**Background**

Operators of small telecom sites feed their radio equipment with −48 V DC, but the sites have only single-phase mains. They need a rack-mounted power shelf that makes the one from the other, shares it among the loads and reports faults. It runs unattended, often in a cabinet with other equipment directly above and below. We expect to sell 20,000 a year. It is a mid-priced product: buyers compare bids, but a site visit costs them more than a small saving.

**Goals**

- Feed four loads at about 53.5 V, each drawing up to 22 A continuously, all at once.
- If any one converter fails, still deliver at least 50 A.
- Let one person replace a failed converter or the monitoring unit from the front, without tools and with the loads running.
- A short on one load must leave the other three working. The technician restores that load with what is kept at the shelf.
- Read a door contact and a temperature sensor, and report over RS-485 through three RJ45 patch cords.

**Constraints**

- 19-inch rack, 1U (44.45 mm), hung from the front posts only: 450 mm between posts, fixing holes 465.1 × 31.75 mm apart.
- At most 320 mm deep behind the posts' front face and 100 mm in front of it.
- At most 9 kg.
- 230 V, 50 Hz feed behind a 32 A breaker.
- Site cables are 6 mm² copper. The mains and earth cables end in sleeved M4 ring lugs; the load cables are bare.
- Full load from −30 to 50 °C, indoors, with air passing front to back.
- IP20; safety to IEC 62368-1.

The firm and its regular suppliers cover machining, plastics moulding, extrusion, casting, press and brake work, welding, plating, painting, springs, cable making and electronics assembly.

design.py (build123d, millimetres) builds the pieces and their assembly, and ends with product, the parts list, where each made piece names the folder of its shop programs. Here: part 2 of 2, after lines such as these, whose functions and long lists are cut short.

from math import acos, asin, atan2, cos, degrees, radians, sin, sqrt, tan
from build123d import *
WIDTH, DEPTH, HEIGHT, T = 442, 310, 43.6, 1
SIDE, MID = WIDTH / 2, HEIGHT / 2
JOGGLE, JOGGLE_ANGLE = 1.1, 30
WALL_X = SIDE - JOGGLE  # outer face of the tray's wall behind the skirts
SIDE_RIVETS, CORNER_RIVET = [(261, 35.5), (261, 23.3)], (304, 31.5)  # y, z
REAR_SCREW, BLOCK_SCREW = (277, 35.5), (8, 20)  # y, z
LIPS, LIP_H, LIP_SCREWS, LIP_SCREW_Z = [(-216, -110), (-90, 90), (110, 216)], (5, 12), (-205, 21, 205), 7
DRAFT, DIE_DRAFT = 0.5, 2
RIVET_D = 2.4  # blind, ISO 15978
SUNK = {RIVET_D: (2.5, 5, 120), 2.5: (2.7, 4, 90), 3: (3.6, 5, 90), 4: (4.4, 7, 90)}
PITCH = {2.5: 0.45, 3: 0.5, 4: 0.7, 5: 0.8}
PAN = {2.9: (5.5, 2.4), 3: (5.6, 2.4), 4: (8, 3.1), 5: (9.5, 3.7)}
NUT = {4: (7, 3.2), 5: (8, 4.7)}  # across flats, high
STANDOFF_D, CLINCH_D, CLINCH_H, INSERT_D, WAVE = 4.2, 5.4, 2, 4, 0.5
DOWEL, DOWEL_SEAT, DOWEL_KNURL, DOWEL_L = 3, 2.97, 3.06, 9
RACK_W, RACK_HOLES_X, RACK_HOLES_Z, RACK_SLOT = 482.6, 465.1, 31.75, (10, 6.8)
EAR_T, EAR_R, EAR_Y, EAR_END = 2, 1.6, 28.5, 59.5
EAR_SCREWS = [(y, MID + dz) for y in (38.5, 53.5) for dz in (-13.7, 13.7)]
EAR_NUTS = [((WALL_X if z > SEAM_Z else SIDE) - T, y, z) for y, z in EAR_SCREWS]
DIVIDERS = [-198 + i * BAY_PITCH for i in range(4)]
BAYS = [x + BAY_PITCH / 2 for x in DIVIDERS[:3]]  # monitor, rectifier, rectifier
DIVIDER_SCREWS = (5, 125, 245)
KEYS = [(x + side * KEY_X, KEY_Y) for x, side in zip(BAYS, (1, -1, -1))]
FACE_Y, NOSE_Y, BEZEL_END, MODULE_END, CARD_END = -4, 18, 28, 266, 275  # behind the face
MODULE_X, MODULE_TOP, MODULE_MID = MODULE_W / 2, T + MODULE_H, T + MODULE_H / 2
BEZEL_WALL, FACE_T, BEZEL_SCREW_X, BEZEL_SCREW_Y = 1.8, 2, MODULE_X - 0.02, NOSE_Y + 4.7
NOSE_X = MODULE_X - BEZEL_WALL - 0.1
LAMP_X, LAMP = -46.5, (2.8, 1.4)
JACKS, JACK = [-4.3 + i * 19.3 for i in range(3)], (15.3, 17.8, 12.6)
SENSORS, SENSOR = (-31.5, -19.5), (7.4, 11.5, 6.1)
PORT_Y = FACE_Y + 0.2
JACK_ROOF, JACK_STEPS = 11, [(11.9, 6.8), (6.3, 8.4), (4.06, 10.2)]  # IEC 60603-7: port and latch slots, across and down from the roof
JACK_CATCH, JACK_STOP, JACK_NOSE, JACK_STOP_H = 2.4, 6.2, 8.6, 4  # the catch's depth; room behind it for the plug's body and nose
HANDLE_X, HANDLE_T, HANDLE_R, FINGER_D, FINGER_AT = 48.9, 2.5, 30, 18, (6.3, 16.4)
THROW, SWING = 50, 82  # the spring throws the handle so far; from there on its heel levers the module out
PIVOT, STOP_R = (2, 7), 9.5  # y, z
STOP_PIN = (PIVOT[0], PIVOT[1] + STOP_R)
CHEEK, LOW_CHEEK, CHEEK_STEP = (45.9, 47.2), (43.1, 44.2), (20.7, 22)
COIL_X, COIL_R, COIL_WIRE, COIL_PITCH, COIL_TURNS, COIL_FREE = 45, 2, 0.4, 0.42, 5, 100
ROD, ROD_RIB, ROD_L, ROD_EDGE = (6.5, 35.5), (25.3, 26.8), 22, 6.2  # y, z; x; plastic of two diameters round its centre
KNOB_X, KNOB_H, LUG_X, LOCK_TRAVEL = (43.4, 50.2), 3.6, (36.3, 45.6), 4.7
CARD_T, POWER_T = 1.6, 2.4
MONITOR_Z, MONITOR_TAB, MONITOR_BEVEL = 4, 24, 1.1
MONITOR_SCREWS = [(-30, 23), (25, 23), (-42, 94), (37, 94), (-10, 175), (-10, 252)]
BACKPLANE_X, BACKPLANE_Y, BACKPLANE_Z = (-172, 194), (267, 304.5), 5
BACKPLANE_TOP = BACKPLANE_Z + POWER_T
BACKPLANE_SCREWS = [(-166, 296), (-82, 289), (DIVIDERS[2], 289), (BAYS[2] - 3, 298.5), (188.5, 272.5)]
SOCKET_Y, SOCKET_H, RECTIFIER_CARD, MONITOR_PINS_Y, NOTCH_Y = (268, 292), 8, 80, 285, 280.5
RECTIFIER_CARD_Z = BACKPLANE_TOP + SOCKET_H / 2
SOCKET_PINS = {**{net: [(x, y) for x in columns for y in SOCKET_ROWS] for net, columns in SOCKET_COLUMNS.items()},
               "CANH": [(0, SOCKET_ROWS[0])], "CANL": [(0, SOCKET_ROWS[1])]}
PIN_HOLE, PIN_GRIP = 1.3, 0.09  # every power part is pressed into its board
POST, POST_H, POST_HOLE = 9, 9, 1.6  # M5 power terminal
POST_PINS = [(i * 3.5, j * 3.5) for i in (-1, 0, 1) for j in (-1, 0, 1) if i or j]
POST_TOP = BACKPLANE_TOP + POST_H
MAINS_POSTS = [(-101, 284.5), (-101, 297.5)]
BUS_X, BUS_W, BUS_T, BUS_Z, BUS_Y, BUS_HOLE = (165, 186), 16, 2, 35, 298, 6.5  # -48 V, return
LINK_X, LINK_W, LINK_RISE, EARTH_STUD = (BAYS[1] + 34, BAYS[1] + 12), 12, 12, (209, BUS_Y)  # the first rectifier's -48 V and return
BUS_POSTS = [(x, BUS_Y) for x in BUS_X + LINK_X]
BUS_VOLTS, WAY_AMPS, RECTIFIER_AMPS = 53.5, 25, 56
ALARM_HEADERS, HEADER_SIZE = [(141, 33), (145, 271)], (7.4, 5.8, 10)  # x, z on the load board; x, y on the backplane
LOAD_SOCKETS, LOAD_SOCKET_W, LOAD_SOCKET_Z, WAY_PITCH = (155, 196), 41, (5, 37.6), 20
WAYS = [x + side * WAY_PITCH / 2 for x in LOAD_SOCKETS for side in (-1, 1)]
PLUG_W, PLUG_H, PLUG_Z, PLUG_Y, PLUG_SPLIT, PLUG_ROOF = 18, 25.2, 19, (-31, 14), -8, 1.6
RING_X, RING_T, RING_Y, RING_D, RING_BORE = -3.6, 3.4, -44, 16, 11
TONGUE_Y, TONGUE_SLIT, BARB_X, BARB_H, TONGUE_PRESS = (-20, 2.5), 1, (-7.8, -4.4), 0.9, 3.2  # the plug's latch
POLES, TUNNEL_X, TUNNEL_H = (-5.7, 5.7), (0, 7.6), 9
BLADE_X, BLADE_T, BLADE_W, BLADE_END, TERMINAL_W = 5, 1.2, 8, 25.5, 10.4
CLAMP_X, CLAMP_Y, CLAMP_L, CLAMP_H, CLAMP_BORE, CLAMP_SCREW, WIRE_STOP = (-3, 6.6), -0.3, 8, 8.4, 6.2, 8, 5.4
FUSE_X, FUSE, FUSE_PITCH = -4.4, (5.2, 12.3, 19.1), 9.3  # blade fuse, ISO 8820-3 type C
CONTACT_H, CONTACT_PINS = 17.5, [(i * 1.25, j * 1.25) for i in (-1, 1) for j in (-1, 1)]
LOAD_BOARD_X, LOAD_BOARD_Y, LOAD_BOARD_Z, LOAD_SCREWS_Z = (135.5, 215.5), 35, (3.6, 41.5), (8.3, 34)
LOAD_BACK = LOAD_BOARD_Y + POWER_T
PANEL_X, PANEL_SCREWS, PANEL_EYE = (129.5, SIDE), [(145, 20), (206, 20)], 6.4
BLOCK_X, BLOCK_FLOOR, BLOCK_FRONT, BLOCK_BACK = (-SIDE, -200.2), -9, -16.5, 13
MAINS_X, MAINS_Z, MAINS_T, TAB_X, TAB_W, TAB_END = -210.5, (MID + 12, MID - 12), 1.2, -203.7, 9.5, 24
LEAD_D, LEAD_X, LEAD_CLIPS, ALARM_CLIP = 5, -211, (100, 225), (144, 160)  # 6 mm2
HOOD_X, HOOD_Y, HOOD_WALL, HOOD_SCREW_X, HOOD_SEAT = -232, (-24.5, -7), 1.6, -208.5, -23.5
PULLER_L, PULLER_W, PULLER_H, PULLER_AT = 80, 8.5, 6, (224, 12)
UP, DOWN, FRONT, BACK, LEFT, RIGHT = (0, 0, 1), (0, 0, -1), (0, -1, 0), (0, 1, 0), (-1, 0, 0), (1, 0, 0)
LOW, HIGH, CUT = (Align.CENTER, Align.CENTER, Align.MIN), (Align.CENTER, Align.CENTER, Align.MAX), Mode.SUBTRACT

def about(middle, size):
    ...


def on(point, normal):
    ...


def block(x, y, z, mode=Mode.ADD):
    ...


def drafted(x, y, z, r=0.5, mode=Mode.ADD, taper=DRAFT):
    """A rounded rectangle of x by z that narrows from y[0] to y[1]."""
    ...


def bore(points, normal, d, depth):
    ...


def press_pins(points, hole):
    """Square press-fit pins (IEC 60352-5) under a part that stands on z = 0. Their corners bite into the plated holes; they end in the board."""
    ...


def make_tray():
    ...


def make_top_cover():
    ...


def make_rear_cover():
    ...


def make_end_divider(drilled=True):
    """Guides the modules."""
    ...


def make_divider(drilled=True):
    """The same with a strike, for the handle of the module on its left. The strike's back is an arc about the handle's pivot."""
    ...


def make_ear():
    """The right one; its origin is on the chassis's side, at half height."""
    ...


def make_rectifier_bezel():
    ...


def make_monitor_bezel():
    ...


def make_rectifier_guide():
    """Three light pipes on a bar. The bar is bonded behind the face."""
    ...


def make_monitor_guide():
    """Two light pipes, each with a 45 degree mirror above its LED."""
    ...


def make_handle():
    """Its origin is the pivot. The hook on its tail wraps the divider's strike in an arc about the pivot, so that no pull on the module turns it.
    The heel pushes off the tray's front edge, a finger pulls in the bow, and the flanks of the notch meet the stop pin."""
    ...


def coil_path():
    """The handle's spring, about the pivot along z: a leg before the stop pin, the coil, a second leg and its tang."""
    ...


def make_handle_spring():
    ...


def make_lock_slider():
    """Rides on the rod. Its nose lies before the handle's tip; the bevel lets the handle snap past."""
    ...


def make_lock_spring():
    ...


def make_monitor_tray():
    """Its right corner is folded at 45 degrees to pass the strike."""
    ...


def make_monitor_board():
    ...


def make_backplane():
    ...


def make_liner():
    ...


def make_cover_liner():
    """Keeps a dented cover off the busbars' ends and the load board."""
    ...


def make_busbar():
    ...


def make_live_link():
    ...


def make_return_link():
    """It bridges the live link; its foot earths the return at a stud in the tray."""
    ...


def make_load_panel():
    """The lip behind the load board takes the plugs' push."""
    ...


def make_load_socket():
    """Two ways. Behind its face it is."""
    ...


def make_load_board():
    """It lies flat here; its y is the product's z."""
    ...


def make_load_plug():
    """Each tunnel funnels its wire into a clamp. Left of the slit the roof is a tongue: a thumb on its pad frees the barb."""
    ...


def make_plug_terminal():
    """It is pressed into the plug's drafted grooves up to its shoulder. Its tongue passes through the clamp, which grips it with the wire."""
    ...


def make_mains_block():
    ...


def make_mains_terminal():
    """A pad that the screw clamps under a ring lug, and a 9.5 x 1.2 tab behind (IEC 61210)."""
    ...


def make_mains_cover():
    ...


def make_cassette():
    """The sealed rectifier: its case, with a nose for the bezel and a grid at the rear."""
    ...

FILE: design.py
def make_card_edge():
    with BuildPart() as card:
        block(about(0, RECTIFIER_CARD), (MODULE_END - 12, CARD_END), about(RECTIFIER_CARD_Z, CARD_T))
        chamfer(card.edges().filter_by(Axis.X).group_by(Axis.Y)[-1], 0.5)
    return card.part


def make_fan():
    """Fan 40 x 28, holes 32 apart."""
    with BuildPart() as fan:
        with BuildSketch():
            RectangleRounded(40, 40, 3)
            Circle(19, mode=CUT)
            Circle(10)
            with GridLocations(32, 32, 2, 2):
                Circle(1.7, mode=CUT)
            with PolarLocations(14.5, 5):
                Rectangle(10, 1.5)
        extrude(amount=28)
    return fan.part


def card_slot(width, z):
    """A socket's funnel and slot. The card floats between two rows of sprung contacts, which grip its last 3.5 mm."""
    slot, grip = about(z, CARD_T + 0.8), CARD_END - 3.5
    block(about(0, width + 0.8), (SOCKET_Y[0], CARD_END + 1), slot, CUT)
    with BuildSketch(Plane.YZ) as contacts:  # each row is one ridge
        for wall, face in zip(slot, about(z, CARD_T + 0.1)):
            Polygon((grip - 1.2, wall), (grip, face), (grip + 1.2, wall), align=None)
    extrude(contacts.sketch, width / 2, both=True)
    drafted(about(0, width + 4), (SOCKET_Y[0], SOCKET_Y[0] + 1.6), about(z, CARD_T + 3.8), 0, CUT, 45)


def make_rectifier_socket():
    with BuildPart() as socket:
        block(about(0, RECTIFIER_CARD + 7), SOCKET_Y, about(RECTIFIER_CARD_Z, SOCKET_H))
        card_slot(RECTIFIER_CARD, RECTIFIER_CARD_Z)
        press_pins([(x, y, BACKPLANE_TOP) for x, y in sum(SOCKET_PINS.values(), [])], PIN_HOLE)
    return socket.part


def make_monitor_socket():
    x = about(0, MONITOR_TAB + 7)
    with BuildPart() as socket:
        block(x, (SOCKET_Y[0], NOTCH_Y - 0.3), (T + 0.5, BACKPLANE_TOP))
        block(x, (SOCKET_Y[0], MONITOR_PINS_Y + 2), (BACKPLANE_TOP, BACKPLANE_TOP + 3))
        card_slot(MONITOR_TAB, MONITOR_Z + CARD_T / 2)
    return socket.part


def make_post():
    with BuildPart() as post:
        Box(POST, POST, POST_H, align=LOW)
        Hole(2.5)
        press_pins(POST_PINS, POST_HOLE)
    return post.part


def make_jack():  # without its pegs and contacts
    """RJ45, latch down: takes a plug of 11.68 x 6.6. The latch's shoulders spring out behind the catch, and the plug's nose passes under the stop."""
    w, depth, h = JACK
    (port, _), (shoulders, _), (_, drop) = JACK_STEPS
    end = JACK_CATCH + JACK_NOSE
    with BuildPart() as jack:
        block(about(0, w), (0, depth), (0, h))
        for width, down in JACK_STEPS:
            block(about(0, width), (0, end), (JACK_ROOF - down, JACK_ROOF), CUT)
        block(about(0, shoulders), (JACK_CATCH, end), (JACK_ROOF - drop, JACK_ROOF), CUT)  # room behind the catch
        block(about(0, port), (JACK_CATCH + JACK_STOP, end), (JACK_ROOF - JACK_STOP_H, JACK_ROOF))  # stop
    return jack.part


def make_sensor_socket():
    w, depth, h = SENSOR
    with BuildPart() as socket:
        block(about(0, w), (0, depth), (0, h))
        block(about(0, w - 1.5), (0, 6), about(h / 2, h - 1.7), CUT)
        for x in about(0, 2.5):
            block(about(x, 0.64), (1, 6), about(h / 2 + 0.6, 0.64))
    return socket.part


def make_fuse():
    """It stands with its shoulders on z = 0."""
    w, high, long = FUSE
    with BuildPart() as fuse:
        block(about(0, w), about(0, long), (high - 2, high))
        block(about(0, w - 1.4), about(0, long - 0.6), (0, high))
        for y in about(0, FUSE_PITCH):
            block(about(0, 0.65), about(y, 5.2), (-6.5, 0))
    return fuse.part


def make_fuse_holder():  # without its sprung contacts
    with BuildPart() as holder:
        with BuildSketch():
            RectangleRounded(6, 19.6, 1.2)
        extrude(amount=CONTACT_H)
        for y in about(0, FUSE_PITCH):
            block(about(0, 0.59), about(y, 5.6), (CONTACT_H - 8, CONTACT_H), CUT)
            press_pins([(dx, y + dy) for dx, dy in CONTACT_PINS], PIN_HOLE)
    return holder.part


def make_blade_socket():  # its contact fingers and their steel spring are drawn as one
    with BuildPart() as socket:
        with BuildSketch():
            RectangleRounded(4.2, BLADE_W + 0.6, 0.8)
        extrude(amount=CONTACT_H)
        with BuildSketch(Plane.XZ):
            Polygon((0, 7), (BLADE_T / 2, 7), (BLADE_T / 2, CONTACT_H - 1.6), (1.5, CONTACT_H), (0, CONTACT_H), align=None)
            mirror(about=Plane.YZ)
        extrude(amount=BLADE_W, both=True, mode=CUT)
        press_pins(CONTACT_PINS, PIN_HOLE)
    return socket.part


def make_wire_clamp():
    with BuildPart() as clamp:
        block(CLAMP_X, about(CLAMP_Y, CLAMP_L), about(0, CLAMP_H))
        block((TUNNEL_X[0], BLADE_X + BLADE_T / 2), about(CLAMP_Y, CLAMP_L), about(0, CLAMP_BORE), CUT)
        bore([(CLAMP_X[0], CLAMP_Y, 0)], LEFT, 5, TUNNEL_X[0] - CLAMP_X[0])
    return clamp.part


def make_alarm_header():  # with its plug
    with BuildPart() as header:
        Box(*HEADER_SIZE, align=LOW)
    return header.part


def make_receptacle():
    with BuildPart() as sleeve:
        block(about(0, 4.2), (0, 13), about(0, 12.5))
        with Locations(on((-1, 13, 0), BACK)):
            Cylinder(3.2, 9, align=LOW)
        block(about(0, MAINS_T - 0.06), (0, 11), about(0, TAB_W + 0.2), CUT)
    return sleeve.part


def make_lug():
    with BuildPart() as lug:
        Cylinder(4.75, 1, align=LOW)
        block((-10, 0), about(0, 6), (0, 1))
        with Locations(on((-9, 0, 3), LEFT)):
            Cylinder(3, 9, align=LOW)
        bore([(0, 0, 1)], UP, 5.3, 1)
    return lug.part


def make_boot():
    """Stretches over a mains post, its lug and the lead's end."""
    top, arm = POST_H + 7, -30
    with BuildPart() as boot:
        block(about(0, 12), about(0, 12), (0, top))
        block((arm, 0), about(0, 8.4), (POST_H - 5, top))
        block(about(0, POST - 0.2), about(0, POST - 0.2), (0, POST_H), CUT)
        block(about(0, 10), about(0, 10), (POST_H, top - 1), CUT)
        block((arm, 0), about(0, 6.2), (0, top - 0.9), CUT)
    return boot.part


def make_lead_clip():
    with BuildPart() as clip:
        block(about(0, 14), about(0, 14), (0, 1.5))
        block(about(0, LEAD_D + 3), about(0, 3), (0, 2 * LEAD_D + 4))
        block(about(0, LEAD_D + 0.6), about(0, 3), (1.5, 2 * LEAD_D + 2.8), CUT)
    return clip.part


def make_fuse_puller():
    """Tweezers whose hooks take a fuse by its shoulders. Its origin is its eye."""
    half, leg, end = PULLER_H / 2, 1.3, PULLER_L - 6
    with BuildPart() as puller:
        with BuildSketch(Plane.YZ):
            Polygon((-6, 0), (8, 0), (12, half - leg), (end - 3, half - leg), (end - 2, half - leg - 0.5), (end, half - leg), (end, half),
                    (11, half), (5, 1.2), (-6, 1.2), align=None)
            mirror(about=Plane.XZ)
        extrude(amount=PULLER_W / 2, both=True, taper=DRAFT)
        bore([(0, 0, half)], UP, 4, PULLER_H)
    return puller.part


def make_cable_tie():
    """Its origin is the puller's eye."""
    with BuildPart() as tie:
        with BuildSketch(Plane.YZ):
            with Locations((-8, -3.1)):
                RectangleRounded(15, 11.8, 2)
                RectangleRounded(13, 9.8, 1, mode=CUT)
        extrude(amount=1.25, both=True)
        block(about(0, 4.6), (-18.5, -14.5), about(-2.5, 5))
        block((SIDE - PULLER_AT[0], 0), (-5, 3), (-15, -8.5))  # adhesive base
    return tie.part


def make_bag():  # a soft bag with loose fuses in it
    with BuildPart() as bag:
        for z, x, y, w, t in ((48, 232, 5, 7, 0.8), (38, 230.5, 3.5, 9, 1.5), (30, 230, -1, 7.5, 3), (17, 235, -8, 12, 4), (4, 235, -12, 3, 1)):
            with BuildSketch(Plane.XY.offset(z)):
                with Locations((x, y)):
                    Ellipse(w, t)
        loft(ruled=True)
        bore([(PULLER_AT[0], 8, HEIGHT + PULLER_H / 2 - 8.5)], BACK, 3.2, 9)
    return bag.part


def cross_recess(d, top):
    with Locations((0, 0, top)):
        for size in ((d, d / 5), (d / 5, d)):
            Box(*size, d / 3, align=HIGH, mode=CUT)


def make_sunk_screw(d, length):
    head = SUNK[d][1]
    with BuildPart() as screw:
        Cylinder(d / 2, length, align=HIGH)
        Cone(d / 2, head / 2, (head - d) / 2, align=HIGH)
        cross_recess(d * 0.9, 0)
    return screw.part


def make_pan_screw(d, length):
    across, high = PAN[d]
    with BuildPart() as screw:
        Cylinder(across / 2, high, align=LOW)
        fillet(screw.edges().sort_by(Axis.Z)[-1], high / 2)
        Cylinder(d / 2, length, align=HIGH)
        cross_recess(d, high)
    return screw.part

def make_set_screw(d, length):
    with BuildPart() as screw:
        Cylinder(d / 2, length, align=HIGH)
        chamfer(screw.edges().sort_by(Axis.Z)[0], 0.6)
        with BuildSketch():
            RegularPolygon(d / 4, 6, major_radius=False)
        extrude(amount=-3, mode=CUT)
    return screw.part


def make_stud(d, length):
    with BuildPart() as stud:
        Cylinder(d / 2, length, align=LOW)
        chamfer(stud.edges().sort_by(Axis.Z)[-1], 0.6)
    return stud.part


def make_nut(d):
    across, high = NUT[d]
    with BuildPart() as nut:
        with BuildSketch():
            RegularPolygon(across / 2, 6, major_radius=False)
            Circle(d / 2, mode=CUT)
        extrude(amount=high)
    return nut.part


def make_ring(outer, inner, height, align=LOW):
    with BuildPart() as ring:
        Cylinder(outer / 2, height, align=align)
        Hole(inner / 2)
    return ring.part


def make_clinch_nut():
    with BuildPart() as nut:
        Cylinder(7.9 / 2, CLINCH_H, align=LOW)
        Cylinder(CLINCH_D / 2, 0.9, align=HIGH)
        Hole(2)
    return nut.part


def make_dowel(length):
    """Knurled at the end that goes in last."""
    with BuildPart() as pin:
        Cylinder(DOWEL / 2, length, align=LOW)
        chamfer(pin.edges().sort_by(Axis.Z)[-1], 0.3)
        Cylinder(DOWEL_KNURL / 2, 1.3, align=LOW)
    return pin.part

def make_rivet():
    """Countersunk blind rivet, as set in two sheets."""
    _, head, angle = SUNK[RIVET_D]
    with BuildPart() as rivet:
        Cylinder(RIVET_D / 2, 4.2, align=HIGH)
        Cone(RIVET_D / 2, head / 2, (head - RIVET_D) / 2 / tan(radians(angle / 2)), align=HIGH)
        with Locations((0, 0, -T - JOGGLE)):
            Cylinder(1.7, 1.2, align=HIGH)
        Hole(0.75)
    return rivet.part


if __name__ == "__main__":
    divider, ear, handle, slider, spring = make_divider(), make_ear(), make_handle(), make_lock_slider(), make_lock_spring()
    bezel, guide, cassette, card, fan = make_rectifier_bezel(), make_rectifier_guide(), make_cassette(), make_card_edge(), make_fan()
    load_socket, plug, terminal, clamp, fuse = make_load_socket(), make_load_plug(), make_plug_terminal(), make_wire_clamp(), make_fuse()
    holder, blade_socket, header, coil = make_fuse_holder(), make_blade_socket(), make_alarm_header(), make_handle_spring()
    busbar, post, socket, jack, sensor = make_busbar(), make_post(), make_rectifier_socket(), make_jack(), make_sensor_socket()
    mains_terminal, receptacle, lug, boot, rivet = make_mains_terminal(), make_receptacle(), make_lug(), make_boot(), make_rivet()
    sunk25, sunk3, sunk3x5, sunk4 = make_sunk_screw(2.5, 5), make_sunk_screw(3, 4), make_sunk_screw(3, 5), make_sunk_screw(4, 6)
    pan3x4, pan3x6, pan5, tapping = make_pan_screw(3, 4), make_pan_screw(3, 6), make_pan_screw(5, 10), make_pan_screw(2.9, 9.5)
    clamp_screw, pin, rod = make_set_screw(5, CLAMP_SCREW), make_dowel(DOWEL_L), make_dowel(ROD_L)
    standoff3, standoff5, nut, clip = make_ring(STANDOFF_D, 3, 3), make_ring(STANDOFF_D, 3, 5), make_clinch_nut(), make_lead_clip()
    insert, nut4, pan4, washer4 = make_ring(INSERT_D, 3, 4, HIGH), make_nut(4), make_pan_screw(4, 8), make_ring(9, 4.3, 0.8)
    wave3, wave4, wave5 = make_ring(7, 3.2, WAVE), make_ring(9, 4.3, WAVE), make_ring(10, 5.3, WAVE)

    MONITOR, RECTIFIERS, SIDES = BAYS[0], BAYS[1:], (-1, 1)
    MONITOR_TOP, EARTH, CONTACT_Y = MONITOR_Z + CARD_T, Vector(-RACK_HOLES_X / 2, EAR_Y - CLINCH_H, MID), LOAD_BOARD_Y - CONTACT_H
    JOINTS = [*(((x, y, POST_TOP + 1), UP) for x, y in MAINS_POSTS),
              *(((x, BUS_Y, POST_TOP + bars * BUS_T), UP) for pair in zip(LINK_X, BUS_X) for bars, x in enumerate(pair, 1)),
              *(((x, LOAD_BACK + POST_H + BUS_T, BUS_Z), BACK) for x in BUS_X)]
    EYE = Pos(*PULLER_AT, HEIGHT + PULLER_H / 2)

    assembly = Compound(children=[
        Pos() * make_tray(),  # Tray-1
        Pos() * make_top_cover(),  # Top cover-1
        Pos() * make_cover_liner(),  # Cover liner-1
        Pos() * make_rear_cover(),  # Rear cover-1
        Pos(DIVIDERS[0], 0, 0) * make_end_divider(),  # End divider-1
        *[Pos(x, 0, 0) * divider for x in DIVIDERS[1:]],  # Divider
        *[on((x, y, z), way) * sunk25 for z, way in ((0, DOWN), (HEIGHT, UP)) for x in DIVIDERS for y in DIVIDER_SCREWS],  # Divider screw
        *[on((s * SIDE, y, z), (s, 0, 0)) * rivet for s in SIDES for y, z in SIDE_RIVETS],  # Side rivet
        *[on((s * SIDE, *CORNER_RIVET), (s, 0, 0)) * rivet for s in SIDES],  # Corner rivet
        *[on((s * SIDE, *REAR_SCREW), (s, 0, 0)) * sunk3 for s in SIDES],  # Cover screw
        *[on((x, DEPTH, LIP_SCREW_Z), BACK) * sunk3 for x in LIP_SCREWS],  # Cover screw
        *[Pos(s * SIDE, 0, MID) * Rot(0, 90 - 90 * s, 0) * ear for s in SIDES],  # Ear
        *[on((s * (SIDE + EAR_T), y, z), (s, 0, 0)) * sunk4 for s in SIDES for y, z in EAR_SCREWS],  # Ear screw
        *[on((s * x, y, z), (-s, 0, 0)) * nut for s in SIDES for x, y, z in EAR_NUTS],  # Ear nut
        *[on((x, EAR_Y, MID), FRONT) * nut for x in about(0, RACK_HOLES_X)],  # Earth nut
        on(EARTH, FRONT) * make_ring(8, 4.3, 0.5),  # Toothed washer-1
        *[on(EARTH - (0, y, 0), FRONT) * washer4 for y in (0.5, 1.3)],  # Earth washer
        on(EARTH - (0, 2.1, 0), FRONT) * make_pan_screw(4, 6),  # Earth screw-1
        Pos(0, 0, T) * make_liner(),  # Liner-1
        *[Pos(x, y, 0) * standoff5 for x, y in BACKPLANE_SCREWS],  # Backplane standoff
        *[Pos(x, y, 0) * standoff5 for x, y in KEYS],  # Bay key
        *[Pos(LEAD_X, y, T) * clip for y in LEAD_CLIPS],  # Lead clip
        Pos(*ALARM_CLIP, T) * clip,  # Lead clip-3
        Pos(0, 0, BACKPLANE_Z) * make_backplane(),  # Backplane-1
        *[Pos(x, y, BACKPLANE_TOP) * wave3 for x, y in BACKPLANE_SCREWS],  # Backplane washer
        *[Pos(x, y, BACKPLANE_TOP + WAVE) * pan3x6 for x, y in BACKPLANE_SCREWS],  # Backplane screw
        Pos(MONITOR, 0, 0) * make_monitor_socket(),  # Monitor socket-1
        *[Pos(x, 0, 0) * socket for x in RECTIFIERS],  # Rectifier socket
        *[Pos(x, y, BACKPLANE_TOP) * post for x, y in MAINS_POSTS],  # Mains post
        *[Pos(x, y, BACKPLANE_TOP) * post for x, y in BUS_POSTS],  # Bus post
        *[on((x, LOAD_BACK, BUS_Z), BACK) * post for x in BUS_X],  # Load post
        *[Pos(x, y, POST_TOP) * lug for x, y in MAINS_POSTS],  # Ring lug
        *[Pos(x, y, BACKPLANE_TOP) * boot for x, y in MAINS_POSTS],  # Terminal boot
        *[Pos(x, 0, 0) * busbar for x in BUS_X],  # Busbar
        Pos(0, BUS_Y, 0) * make_live_link(),  # Live link-1
        Pos(0, BUS_Y, 0) * make_return_link(),  # Return link-1
        Pos(*EARTH_STUD, 0) * make_stud(5, 10),  # Earth stud-1
        Pos(*EARTH_STUD, T + BUS_T) * wave5,  # Stud washer-1
        Pos(*EARTH_STUD, T + BUS_T + WAVE) * make_nut(5),  # Stud nut-1
        on((ALARM_HEADERS[0][0], LOAD_BACK, ALARM_HEADERS[0][1]), BACK) * header,  # Alarm header-1
        Pos(*ALARM_HEADERS[1], BACKPLANE_TOP) * header,  # Alarm header-2
        *[on(p, way) * wave5 for p, way in JOINTS],  # Post washer
        *[on(Vector(p) + Vector(way) * WAVE, way) * pan5 for p, way in JOINTS],  # Post screw
        Pos() * make_load_panel(),  # Load panel-1
        *[on((x, y, 0), DOWN) * sunk3 for x, y in PANEL_SCREWS],  # Panel screw
        Pos(0, LOAD_BACK, 0) * Rot(90, 0, 0) * make_load_board(),  # Load board-1
        *[Pos(x + FUSE_X, LOAD_BOARD_Y, PLUG_Z) * Rot(90, 0, 0) * holder for x in WAYS],  # Fuse holder
        *[Pos(x + BLADE_X, LOAD_BOARD_Y, PLUG_Z + dz) * Rot(90, 0, 0) * blade_socket for x in WAYS for dz in POLES[::-1]],  # Blade socket
        *[Pos(x, 0, 0) * load_socket for x in LOAD_SOCKETS],  # Load socket
        *[on((x, LOAD_BACK + dy, z), BACK) * tapping for x in LOAD_SOCKETS for dy, z in zip((T, 0), LOAD_SCREWS_Z)],  # Socket screw
        *[Pos(x + FUSE_X, CONTACT_Y, PLUG_Z) * Rot(90, 0, 0) * fuse for x in WAYS],  # Fuse
        *[Pos(x, 0, PLUG_Z) * plug for x in WAYS],  # Load plug
        *[Pos(x + BLADE_X, 0, PLUG_Z + dz) * terminal for x in WAYS for dz in POLES[::-1]],  # Plug terminal
        *[Pos(x, 0, PLUG_Z + dz) * clamp for x in WAYS for dz in POLES[::-1]],  # Wire clamp
        *[on((x + BLADE_X - BLADE_T / 2 - CLAMP_SCREW, CLAMP_Y, PLUG_Z + dz), LEFT) * clamp_screw for x in WAYS for dz in POLES[::-1]],  # Clamp screw
        Pos() * make_mains_block(),  # Mains block-1
        on((HOOD_SCREW_X, BLOCK_FRONT, MID), FRONT) * insert,  # Insert-1
        on((T - WALL_X + 0.1, *BLOCK_SCREW), LEFT) * insert,  # Insert-2
        on((-WALL_X, *BLOCK_SCREW), LEFT) * sunk3x5,  # Block screw-1
        *[Pos(0, 0, z) * mains_terminal for z in MAINS_Z],  # Mains terminal
        *[Pos(MAINS_X, BLOCK_FLOOR, z) * Rot(-90, 0, 30) * nut4 for z in MAINS_Z],  # Mains nut
        *[on((MAINS_X, BLOCK_FLOOR - MAINS_T, z), FRONT) * wave4 for z in MAINS_Z],  # Mains washer
        *[on((MAINS_X, BLOCK_FLOOR - MAINS_T - WAVE, z), FRONT) * pan4 for z in MAINS_Z],  # Mains screw
        *[Pos(TAB_X, BLOCK_BACK + 0.5, z) * receptacle for z in MAINS_Z],  # Receptacle
        Pos() * make_mains_cover(),  # Mains cover-1
        on((HOOD_SCREW_X, HOOD_SEAT, MID), FRONT) * make_pan_screw(3, 12),  # Mains cover screw-1
        Pos(MONITOR, 0, 0) * make_monitor_tray(),  # Monitor tray-1
        *[Pos(MONITOR + x, y, T) * standoff3 for x, y in MONITOR_SCREWS],  # Monitor standoff
        Pos(MONITOR, 0, MONITOR_Z) * make_monitor_board(),  # Monitor board-1
        *[Pos(MONITOR + x, y, MONITOR_TOP) * pan3x4 for x, y in MONITOR_SCREWS],  # Monitor screw
        *[Pos(MONITOR + x, PORT_Y, MONITOR_TOP) * jack for x in JACKS],  # Jack
        *[Pos(MONITOR + x, PORT_Y, MONITOR_TOP) * sensor for x in SENSORS],  # Sensor socket
        Pos(MONITOR, 0, 0) * make_monitor_bezel(),  # Monitor bezel-1
        Pos(MONITOR + LAMP_X, 0, 0) * make_monitor_guide(),  # Monitor light guide-1
        *[Pos(x, 0, 0) * cassette for x in RECTIFIERS],  # Rectifier
        *[Pos(x, 0, 0) * card for x in RECTIFIERS],  # Rectifier card edge
        *[Pos(x, BEZEL_END + 1, MODULE_MID) * Rot(-90, 0, 0) * fan for x in RECTIFIERS],  # Fan
        *[Pos(x, 0, 0) * bezel for x in RECTIFIERS],  # Rectifier bezel
        *[Pos(x + LAMP_X, 0, 0) * guide for x in RECTIFIERS],  # Rectifier light guide
        *[on((x + s * BEZEL_SCREW_X, BEZEL_SCREW_Y, MODULE_MID), (s, 0, 0)) * sunk3x5 for x in BAYS for s in SIDES],  # Bezel screw
        *[Pos(x + HANDLE_X, *PIVOT) * handle for x in BAYS],  # Handle
        *[Plane.YZ.location * Pos(*PIVOT, x + COIL_X) * coil for x in BAYS],  # Handle spring
        *[on((x + MODULE_X - 0.3, *PIVOT), LEFT) * pin for x in BAYS],  # Pivot pin
        *[on((x + MODULE_X - 0.3, *STOP_PIN), LEFT) * pin for x in BAYS],  # Stop pin
        *[on((x + CHEEK[1], *ROD), LEFT) * rod for x in BAYS],  # Lock rod
        *[Pos(x, 0, ROD[1]) * slider for x in BAYS],  # Lock slider
        *[on((x + ROD_RIB[1], *ROD), RIGHT) * spring for x in BAYS],  # Lock spring
        EYE * make_fuse_puller(),  # Fuse puller-1
        EYE * make_cable_tie(),  # Cable tie-1
        Pos() * make_bag(),  # Spare fuses-1
    ])

    def copies(piece, first, last=None):
        return [f"{piece}-{i}" for i in range(first, (last or first) + 1)]

    def made(material, finish, **more):
        return {"material": material, "finish": finish, **more}

    def sunk(d, length):
        return {"bought": f"countersunk screw M{d}x{length}, cross recess, small head of {SUNK[d][1]}, nylon patch", "material": "steel", "finish": "zinc steel",
                "threads": [{"male": True, "d": d, "pitch": PITCH[d], "from": [0, 0, (d - SUNK[d][1]) / 2], "to": [0, 0, -length]}]}

    def put(names, way, travel, **more):
        return {"put": [names] if isinstance(names, str) else names, "from": way, "travel": travel, **more}

    STEEL, NYLON, LIGHT, GREY = "galvanised steel DX51D", "PA6-GF30 V0", "#d2d4d6 paint", "#a9abac plastic"
    MADE = {
        "Tray": made(STEEL, LIGHT), "Top cover": made(STEEL, LIGHT), "Rear cover": made(STEEL, LIGHT),
        "Divider": made("aluminium A380", "aluminium"), "End divider": made("aluminium A380", "aluminium"),
        "Ear": made(STEEL, "black paint"), "Liner": made("PC V0", "black plastic"),
        "Cover liner": made("PC V0", "black plastic"),
        "Backplane": made("FR4", "green"), "Load board": made("FR4", "green"), "Monitor board": made("FR4", "green"),
        "Busbar": made("copper", "tin"), "Live link": made("copper", "tin"), "Return link": made("copper", "tin"),
        "Load panel": made(STEEL, "#a9abac paint"), "Load socket": made(NYLON, "black plastic"),
        "Load plug": made(NYLON, "black plastic"),
        "Plug terminal": made("brass C260", "tin"), "Mains block": made(NYLON, "black plastic"), "Mains terminal": made("brass C260", "tin"),
        "Mains cover": made("PC V0", "clear"), "Monitor tray": made(STEEL, "zinc steel"),
        "Monitor bezel": made("PC-ABS V0", GREY), "Rectifier bezel": made("PC-ABS V0", GREY),
        "Monitor light guide": made("PC V0", "clear"), "Rectifier light guide": made("PC V0", "clear"),
        "Handle": made("structural steel S355", "blackened steel"), "Lock slider": made("acetal (POM)", "black plastic"),
        "Lock spring": made("stainless steel 304", "stainless steel"), "Handle spring": made("stainless spring steel 301", "stainless steel", flexible=True),
    }
    RECTIFIER = "sealed rectifier 230 V to 53.5 V 56 A, fused, with fan 40 x 28 12 V 12 W 30 CFM 700 Pa"
    CLAMP = {"bought": "box clamp M5 for wire to 10 mm2", "material": "steel", "finish": "nickel",
             "threads": [{"male": False, "d": 5, "pitch": PITCH[5], "from": [CLAMP_X[0], CLAMP_Y, 0], "to": [TUNNEL_X[0], CLAMP_Y, 0]}]}
    POWER_POST = {"bought": "press-fit power terminal M5 130 A", "material": "brass", "finish": "tin",
                  "threads": [{"male": False, "d": 5, "pitch": PITCH[5], "from": [0, 0, POST_H], "to": [0, 0, 0]}]}
    RIVET = {"bought": "countersunk blind rivet 2.4 x 6", "material": "steel", "finish": "zinc steel", "set": True}
    BOUGHT = {
        "Divider screw": sunk(2.5, 5), "Ear screw": sunk(4, 6), "Cover screw": sunk(3, 4), "Panel screw": sunk(3, 4),
        "Block screw": sunk(3, 5), "Bezel screw": sunk(3, 5),
        "Monitor screw": {"bought": "pan screw M3x4, cross recess, nylon patch", "material": "steel", "finish": "zinc steel",
                          "threads": [{"male": True, "d": 3, "pitch": PITCH[3], "from": [0, 0, 0], "to": [0, 0, -4]}]},
        "Side rivet": RIVET, "Corner rivet": RIVET, "Wire clamp": CLAMP,
        "Mains post": POWER_POST, "Bus post": POWER_POST, "Load post": POWER_POST,
        **{n: {"bought": size} for n, size in {
            "Earth washer": "ISO7089 M4", "Earth screw": "ISO7045 M4x6", "Backplane standoff": "STANDOFF M3x5", "Backplane screw": "ISO7045 M3x6",
            "Post washer": "DIN137 M5", "Post screw": "ISO7045 M5x10", "Socket screw": "TAPPING 2.9x9.5", "Insert": "INSERT M3x4",
            "Mains cover screw": "ISO7045 M3x12", "Monitor standoff": "STANDOFF M3x3", "Bay key": "STANDOFF M3x5", "Ear nut": "CLINCH M4",
            "Backplane washer": "DIN137 M3", "Mains nut": "ISO4032 M4", "Mains washer": "DIN137 M4", "Mains screw": "ISO7045 M4x8",
            "Earth nut": "CLINCH M4", "Earth stud": "STUD M5x10", "Stud washer": "DIN137 M5", "Stud nut": "ISO4032 M5", "Clamp screw": f"ISO4026 M5x{CLAMP_SCREW}"}.items()},
        **{n: {"bought": f"pin 3 x {length}, one end knurled to {DOWEL_KNURL}", "material": "stainless steel 304", "finish": "stainless steel"}
           for n, length in (("Pivot pin", DOWEL_L), ("Stop pin", DOWEL_L), ("Lock rod", ROD_L))},
        "Toothed washer": {"bought": "toothed washer DIN 6798 A4.3", "material": "steel", "finish": "zinc steel"},
        "Monitor socket": {"bought": "card-edge socket, 5 ways, right angle, sunk", "material": "PBT-GF30 V0", "finish": "black plastic", "grams": 6},

        "Rectifier socket": {"bought": "power card-edge socket 250 V 20 A + 60 V 65 A, right angle, press-fit, earth first", "material": "PBT-GF30 V0", "finish": "black plastic", "grams": 30},
        "Ring lug": {"bought": "ring lug M5 for 6 mm2", "material": "copper", "finish": "tin"},
        "Lead clip": {"bought": "adhesive wire saddle", "material": "PA6", "finish": "white plastic"},
        "Terminal boot": {"bought": "insulating boot for an M5 terminal", "material": "silicone", "finish": "black rubber"},
        "Receptacle": {"bought": "insulated receptacle 9.5 x 1.2 for 6 mm2", "material": "brass", "finish": "yellow plastic", "grams": 3},
        "Fuse": {"bought": "ATO blade fuse 58 V 40 A", "material": "PA6", "finish": "orange plastic", "grams": 1.4},
        "Fuse holder": {"bought": "press-fit holder for ATO blade fuses 80 V 40 A", "material": "PBT-GF30 V0", "finish": "black plastic", "grams": 4},
        "Blade socket": {"bought": "press-fit socket 40 A for a blade 8 x 1.2, CuNiSi with steel spring", "material": "copper", "finish": "tin", "grams": 2},
        "Alarm header": {"bought": "wire-to-board header with its plug, 2 ways at 2.5", "material": "PA6", "finish": "white plastic", "grams": 0.5},
        "Jack": {"bought": "RJ45 jack 8P8C, right angle", "material": "PBT-GF30 V0", "finish": "black plastic", "grams": 3},
        "Sensor socket": {"bought": "wire-to-board socket, 2 ways at 2.5, right angle", "material": "PA6", "finish": "#e6dfc4 plastic", "grams": 0.4},

        "Rectifier": {"bought": RECTIFIER, "material": "steel", "finish": "#3a3c3e paint", "grams": 1800,
                      "threads": [{"male": False, "d": 3, "pitch": PITCH[3], "from": [s * NOSE_X, BEZEL_SCREW_Y, MODULE_MID],
                                   "to": [s * (NOSE_X - 6), BEZEL_SCREW_Y, MODULE_MID]} for s in SIDES]},
        "Rectifier card edge": {"bought": RECTIFIER, "material": "FR4", "finish": "gold", "grams": 8},
        "Fan": {"bought": RECTIFIER, "material": "PBT-GF30 V0", "finish": "black plastic", "grams": 50},
        "Cable tie": {"bought": "cable tie 2.5 with adhesive base", "material": "PA6", "finish": "white plastic", "flexible": True},
        "Fuse puller": {"bought": "puller for ATO blade fuses", "material": "acetal (POM)", "finish": "#0a5fb4 plastic", "prop": True},
        "Spare fuses": {"bought": "bag of spare fuses", "material": "LDPE", "finish": "#d9609c plastic", "grams": 4, "prop": True},
    }

    BEZELS = ["Monitor bezel-1", *copies("Rectifier bezel", 1, 2)]
    GUIDES = ["Monitor light guide-1", *copies("Rectifier light guide", 1, 2)]
    PORTS = copies("Jack", 1, 3) + copies("Sensor socket", 1, 2)
    ON_BACKPLANE = [*copies("Rectifier socket", 1, 2), *copies("Mains post", 1, 2), *copies("Bus post", 1, 4)]
    CONTACTS, LOAD_POSTS = copies("Fuse holder", 1, 4) + copies("Blade socket", 1, 8), copies("Load post", 1, 2)
    STUDS = [*copies("Backplane standoff", 1, 5), *copies("Bay key", 1, 3), "Earth stud-1"]
    CARRIERS = [["Monitor tray-1", "Monitor board-1", *PORTS, *copies("Monitor standoff", 1, 6), *copies("Monitor screw", 1, 6)],
                *([f"Rectifier-{i}", f"Rectifier card edge-{i}", f"Fan-{i}"] for i in (1, 2))]
    bodies, joints, stops, springs, limbs, followers, module_steps, plug_steps = {"chassis": ["Tray-1"]}, [], [], [], [], [], [], []
    joins = [*([n, "Tray-1", "press"] for n in STUDS + copies("Ear nut", 1, 8)),  # clinched
             *([f"Earth nut-{i}", f"Ear-{i}", "press"] for i in (1, 2)),  # clinched
             *([n, "Tray-1", "glue"] for n in ["Liner-1", *copies("Lead clip", 1, 3)]),
             *([n, "Monitor tray-1", "press"] for n in copies("Monitor standoff", 1, 6)),  # clinched
             *([n, "Backplane-1", "press"] for n in ON_BACKPLANE), *([n, "Load board-1", "press"] for n in CONTACTS + LOAD_POSTS),
             ["Monitor socket-1", "Backplane-1", "solder"], ["Alarm header-1", "Load board-1", "solder"], ["Alarm header-2", "Backplane-1", "solder"],
             *([n, "Monitor board-1", "solder"] for n in PORTS), *([n, "Mains block-1", "snap"] for n in copies("Mains terminal", 1, 2)),
             *([n, "Mains block-1", "press"] for n in copies("Insert", 1, 2)),  # heat-set
             *([f"Receptacle-{i}", f"Mains terminal-{i}", "press"] for i in (1, 2)),  # pushed on, a spring grip
             *([f"Terminal boot-{i}", f"Mains post-{i}", "press"] for i in (1, 2)),  # stretched on
             *([n, "Tray-1", "stake"] for n in copies("Side rivet", 1, 4)),  # pulled blind through skirt and wall
             *([n, "Rear cover-1", "stake"] for n in copies("Corner rivet", 1, 2)),  # pulled blind through skirt and tab
             ["Cover liner-1", "Top cover-1", "glue"],
             ["Cable tie-1", "Top cover-1", "glue"], ["Fuse puller-1", "Cable tie-1", "tie"], ["Spare fuses-1", "Cable tie-1", "tie"]]

    for i, (name, x, front, lights, carrier) in enumerate(zip(("monitor", "rectifier 1", "rectifier 2"), BAYS, BEZELS, GUIDES, CARRIERS), 1):
        lever, lock, pins = f"handle {i}", f"lock {i}", [f"Pivot pin-{i}", f"Stop pin-{i}", f"Lock rod-{i}"]
        bodies |= {name: [*carrier, front, lights, *pins, *copies("Bezel screw", 2 * i - 1, 2 * i), f"Lock spring-{i}", f"Handle spring-{i}"],
                   lever: [f"Handle-{i}"], lock: [f"Lock slider-{i}"]}
        joins += [[lights, front, "glue"], *([n, front, "press"] for n in pins)]
        joints += [
            {"name": name, "type": "slide", "on": "chassis", "moves": name, "at": [x, 0, MODULE_MID], "axis": FRONT, "range": [0, CARD_END + 3],
             "comes_out": True, "after": {lock: LOCK_TRAVEL, lever: SWING}, "holds_by": [f"Handle-{i}", f"Divider-{i}"]},
            {"name": lever, "type": "hinge", "on": name, "moves": lever, "at": [x + HANDLE_X, *PIVOT], "axis": RIGHT, "range": [0, SWING],
             "after": {lock: LOCK_TRAVEL}, "holds_by": [f"Handle-{i}", f"Lock slider-{i}"]},
            {"name": lock, "type": "slide", "on": name, "moves": lock, "at": [x + LUG_X[0], *ROD], "axis": LEFT, "range": [0, LOCK_TRAVEL]}]
        stops += [{"joint": name, "at": 0, "between": [carrier[0], f"Divider-{i}"]},
                  *({"joint": lever, "at": at, "between": [f"Handle-{i}", f"Stop pin-{i}"]} for at in (0, SWING)),
                  *({"joint": lock, "at": at, "between": [f"Lock slider-{i}", front]} for at in (0, LOCK_TRAVEL))]
        leg, tang = ([x + COIL_X + p.Z, PIVOT[0] + p.X, PIVOT[1] + p.Y] for p in (coil_path() @ 0, coil_path() @ 1))
        springs += [{"copy": f"Lock spring-{i}", "from": [name, [x + ROD_RIB[1], *ROD]], "to": [lock, [x + LUG_X[0], *ROD]]},
                    {"copy": f"Handle spring-{i}", "from": [name, leg], "to": [lever, tang]}]
        followers.append({"joint": name, "between": [f"Handle-{i}", "Tray-1"], "pushed": True})
        base = [put(carrier, UP, 0)] if i > 1 else [
            put("Monitor tray-1", UP, 0), put(copies("Monitor standoff", 1, 6), DOWN, 10),
            {"group": "monitor board", "steps": [put("Monitor board-1", UP, 0), put(PORTS, UP, 10)]},
            put("@monitor board", UP, 45), put(copies("Monitor screw", 1, 6), UP, 45)]
        module_steps += [{"group": name, "steps": [
            *base,
            {"group": f"bezel {i}", "steps": [
                put(front, UP, 0), put(lights, BACK, 35), {"put": [f"Lock slider-{i}"], "path": [[0.1 - LOCK_TRAVEL, 0, 0], [0, 35, 0]]},
                put(f"Lock spring-{i}", BACK, 30), put(f"Lock rod-{i}", RIGHT, 25), put(f"Handle-{i}", BACK, 40),
                put(f"Handle spring-{i}", DOWN, 20), put(pins[:2], RIGHT, 12)]},
            put(f"@bezel {i}", FRONT, 35), put(f"Bezel screw-{2 * i - 1}", LEFT, 8), put(f"Bezel screw-{2 * i}", RIGHT, 8)]},
            put(f"@{name}", FRONT, CARD_END + 10)]  # it goes in with its handle open, and is then latched

    for i, x in enumerate(WAYS, 1):
        name, latch, body, seat = f"plug {i}", f"latch {i}", f"Load plug-{i}", f"Load socket-{(i + 1) // 2}"
        blades, clamps, screws = (copies(piece, 2 * i - 1, 2 * i) for piece in ("Plug terminal", "Wire clamp", "Clamp screw"))
        bodies[name] = [body, *blades, *clamps, *screws]
        joins += [[n, body, "press"] for n in blades]
        joins.append([f"Fuse-{i}", f"Fuse holder-{i}", "press"])  # pushed in, a spring grip
        roof = PLUG_H / 2 - PLUG_ROOF
        limbs.append({"name": latch, "of": body, "box": [[-PLUG_W / 2 - 1, TONGUE_Y[0], roof - 0.6], [RING_X, TONGUE_Y[1] + 0.5, PLUG_H]],
                      "at": [x + BARB_X[0], TONGUE_Y[0], PLUG_Z + roof + PLUG_ROOF / 2], "axis": LEFT, "range": [0, TONGUE_PRESS]})
        joints.append({"name": name, "type": "slide", "on": "chassis", "moves": name, "at": [x, 0, PLUG_Z], "axis": FRONT, "range": [0, 32],
                       "comes_out": True, "after": {latch: TONGUE_PRESS}, "holds_by": [body, seat]})
        stops.append({"joint": name, "at": 0, "between": [body, seat]})
        plug_steps += [{"group": name, "steps": [put(body, UP, 0), put(clamps, LEFT, 20), put(blades, BACK, 25), put(screws, LEFT, 20)]},
                       put(f"@{name}", FRONT, 35)]

    product = {
        "name": "1U embedded -48 V DC power system",
        "yearly": 20000,
        "pieces": {**{n: {"folder": n.lower().replace(" ", "_"), **piece} for n, piece in MADE.items()}, **BOUGHT},
        "bodies": bodies, "joins": joins, "joints": joints, "stops": stops, "springs": springs, "limbs": limbs, "followers": followers,
        # Each mains lead is crimped into its receptacle and its ring lug before these are fitted
        "cables": [*({"d": LEAD_D, "finish": colour, "through": [
            ["chassis", [TAB_X - 1, BLOCK_BACK + 22.5, z], BACK], *(["chassis", [LEAD_X, clip, level], BACK] for clip in LEAD_CLIPS),
            ["chassis", [LEAD_X, y - 12, level + 6], BACK], ["chassis", [LEAD_X + 16, y + 4, POST_TOP + 3], RIGHT],
            *(["chassis", [x - before, y, POST_TOP + 3], RIGHT] for before in (36, 18))]}
            for colour, z, level, (x, y) in zip(("brown plastic", "blue plastic"), MAINS_Z, (10.7, 5.3), MAINS_POSTS)),
            {"d": 2.5, "finish": "grey plastic", "through": [
                ["chassis", [ALARM_HEADERS[0][0], LOAD_BACK + HEADER_SIZE[2], ALARM_HEADERS[0][1]], BACK], ["chassis", [*ALARM_CLIP, 8], BACK],
                ["chassis", [ALARM_HEADERS[1][0], ALARM_HEADERS[1][1] - 14, 32], BACK],
                ["chassis", [*ALARM_HEADERS[1], BACKPLANE_TOP + HEADER_SIZE[2]], DOWN]]}],
        "order": [
            put("Tray-1", UP, 0), put(STUDS, DOWN, 12),
            put(copies("Ear nut", 1, 4), RIGHT, 5), put(copies("Ear nut", 5, 8), LEFT, 5), put(["Liner-1", *copies("Lead clip", 1, 3)], UP, 45),
            {"group": "backplane", "steps": [put("Backplane-1", UP, 0), put(["Monitor socket-1", "Alarm header-2"], UP, 15), put(ON_BACKPLANE, UP, 15)]},
            put("@backplane", UP, 45), put(copies("Backplane washer", 1, 5), UP, 45), put(copies("Backplane screw", 1, 5), UP, 45),
            put(["End divider-1", *copies("Divider", 1, 3)], UP, 45), put(copies("Divider screw", 1, 12), DOWN, 10),
            {"group": "outputs", "steps": [
                put("Load panel-1", UP, 0),
                {"group": "load board", "steps": [put("Load board-1", UP, 0), put(["Alarm header-1", *LOAD_POSTS], BACK, 8), put(CONTACTS, FRONT, 20)]},
                put("@load board", UP, 45), put("Load socket-1", FRONT, 50), put("Load socket-2", FRONT, 50), put(copies("Socket screw", 1, 4), BACK, 15)]},
            put("@outputs", FRONT, 55), put(copies("Panel screw", 1, 2), DOWN, 10), put(copies("Busbar", 1, 2), UP, 45),
            put("Live link-1", UP, 45), put(copies("Post washer", 3, 4), UP, 35), put(copies("Post screw", 3, 4), UP, 40), put("Return link-1", UP, 45),
            put(["Stud washer-1", *copies("Post washer", 5, 6)], UP, 45), put(["Stud nut-1", *copies("Post screw", 5, 6)], UP, 45),
            {"group": "mains block", "steps": [
                put("Mains block-1", UP, 0), put(["Insert-1", *copies("Mains nut", 1, 2)], FRONT, 15), put("Insert-2", LEFT, 8),
                put(copies("Mains terminal", 1, 2), FRONT, 45), put(copies("Mains washer", 1, 2), FRONT, 15),
                put(copies("Mains screw", 1, 2), FRONT, 15), put(copies("Receptacle", 1, 2), BACK, 15)]},
            put("@mains block", FRONT, 40), put("Block screw-1", LEFT, 10), put(copies("Ring lug", 1, 2), UP, 35),
            put(copies("Post washer", 1, 2), UP, 35), put(copies("Post screw", 1, 2), UP, 40), put("Terminal boot-1", UP, 35), put("Terminal boot-2", UP, 35),
            put(copies("Post washer", 7, 8), BACK, 15), put(copies("Post screw", 7, 8), BACK, 15),
            {"group": "top cover", "steps": [put("Top cover-1", UP, 0), put("Cover liner-1", DOWN, 30)]},
            put("@top cover", UP, 35), put(copies("Divider screw", 13, 24), UP, 10),
            put(copies("Side rivet", 1, 2), LEFT, 8), put(copies("Side rivet", 3, 4), RIGHT, 8),
            {"group": "rear cover", "steps": [put("Rear cover-1", UP, 0), put("Corner rivet-1", LEFT, 8), put("Corner rivet-2", RIGHT, 8)]},
            put("@rear cover", BACK, 50), put("Cover screw-1", LEFT, 8), put("Cover screw-2", RIGHT, 8), put(copies("Cover screw", 3, 5), BACK, 8),
            *({"group": f"ear {i}", "steps": [put(f"Ear-{i}", UP, 0), put(f"Earth nut-{i}", FRONT, 5)]} for i in (1, 2)),
            put("@ear 1", LEFT, 10), put(copies("Ear screw", 1, 4), LEFT, 10), put("@ear 2", RIGHT, 10), put(copies("Ear screw", 5, 8), RIGHT, 10),
            *(put(n, FRONT, 12) for n in ("Toothed washer-1", *copies("Earth washer", 1, 2), "Earth screw-1")),
            *module_steps, put(copies("Fuse", 1, 4), FRONT, 30), *plug_steps,
            put("Mains cover-1", FRONT, 20), put("Mains cover screw-1", FRONT, 15),
            put("Fuse puller-1", UP, 10), put("Spare fuses-1", RIGHT, 30), {"put": ["Cable tie-1"], "in_place": "tied"}],
        "show": [{"light": True, "seconds": 0.6}, {"move": {"lock 3": LOCK_TRAVEL}, "seconds": 0.4},
                 {"move": {"handle 3": SWING, "latch 2": TONGUE_PRESS}, "seconds": 0.7}, {"move": {"rectifier 2": 180, "plug 2": 32}, "seconds": 1.5},
                 {"move": {"rectifier 2": 5, "plug 2": 0}, "seconds": 1.5}, {"move": {"rectifier 2": 0, "handle 3": THROW - 5, "latch 2": 0}, "seconds": 0.5},
                 {"move": {"handle 3": 0}, "seconds": 0.4}, {"move": {"lock 3": 0}, "seconds": 0.4}],
        "spec": {"volts": 230, "watts": 6250, "ip": 20, "grams": 7900, "celsius": [-40, 65], "ambient": 55,
                 "mates": [["Ear-1", "rack 19 1U"], ["Jack-1", "RJ45 jack"]],
                 "swap": {"pull": FRONT, "grip": "Handle-3", "release": "lock 3", "tools": False},
                 "air": {"in": FRONT, "watts": 250, "rise": 15},
                 "amps": {**{n: WAY_AMPS * len(WAYS) for n in copies("Busbar", 1, 2)}, "Mains terminal-1": 27, "Plug terminal-1": WAY_AMPS,
                          "Live link-1": RECTIFIER_AMPS, "Return link-1": RECTIFIER_AMPS},
                 "live": {**{n: 230 for piece in ("Mains terminal", "Mains post", "Ring lug") for n in copies(piece, 1, 2)},
                          **{n: BUS_VOLTS for n in ("Busbar-1", "Live link-1")}}},
    }
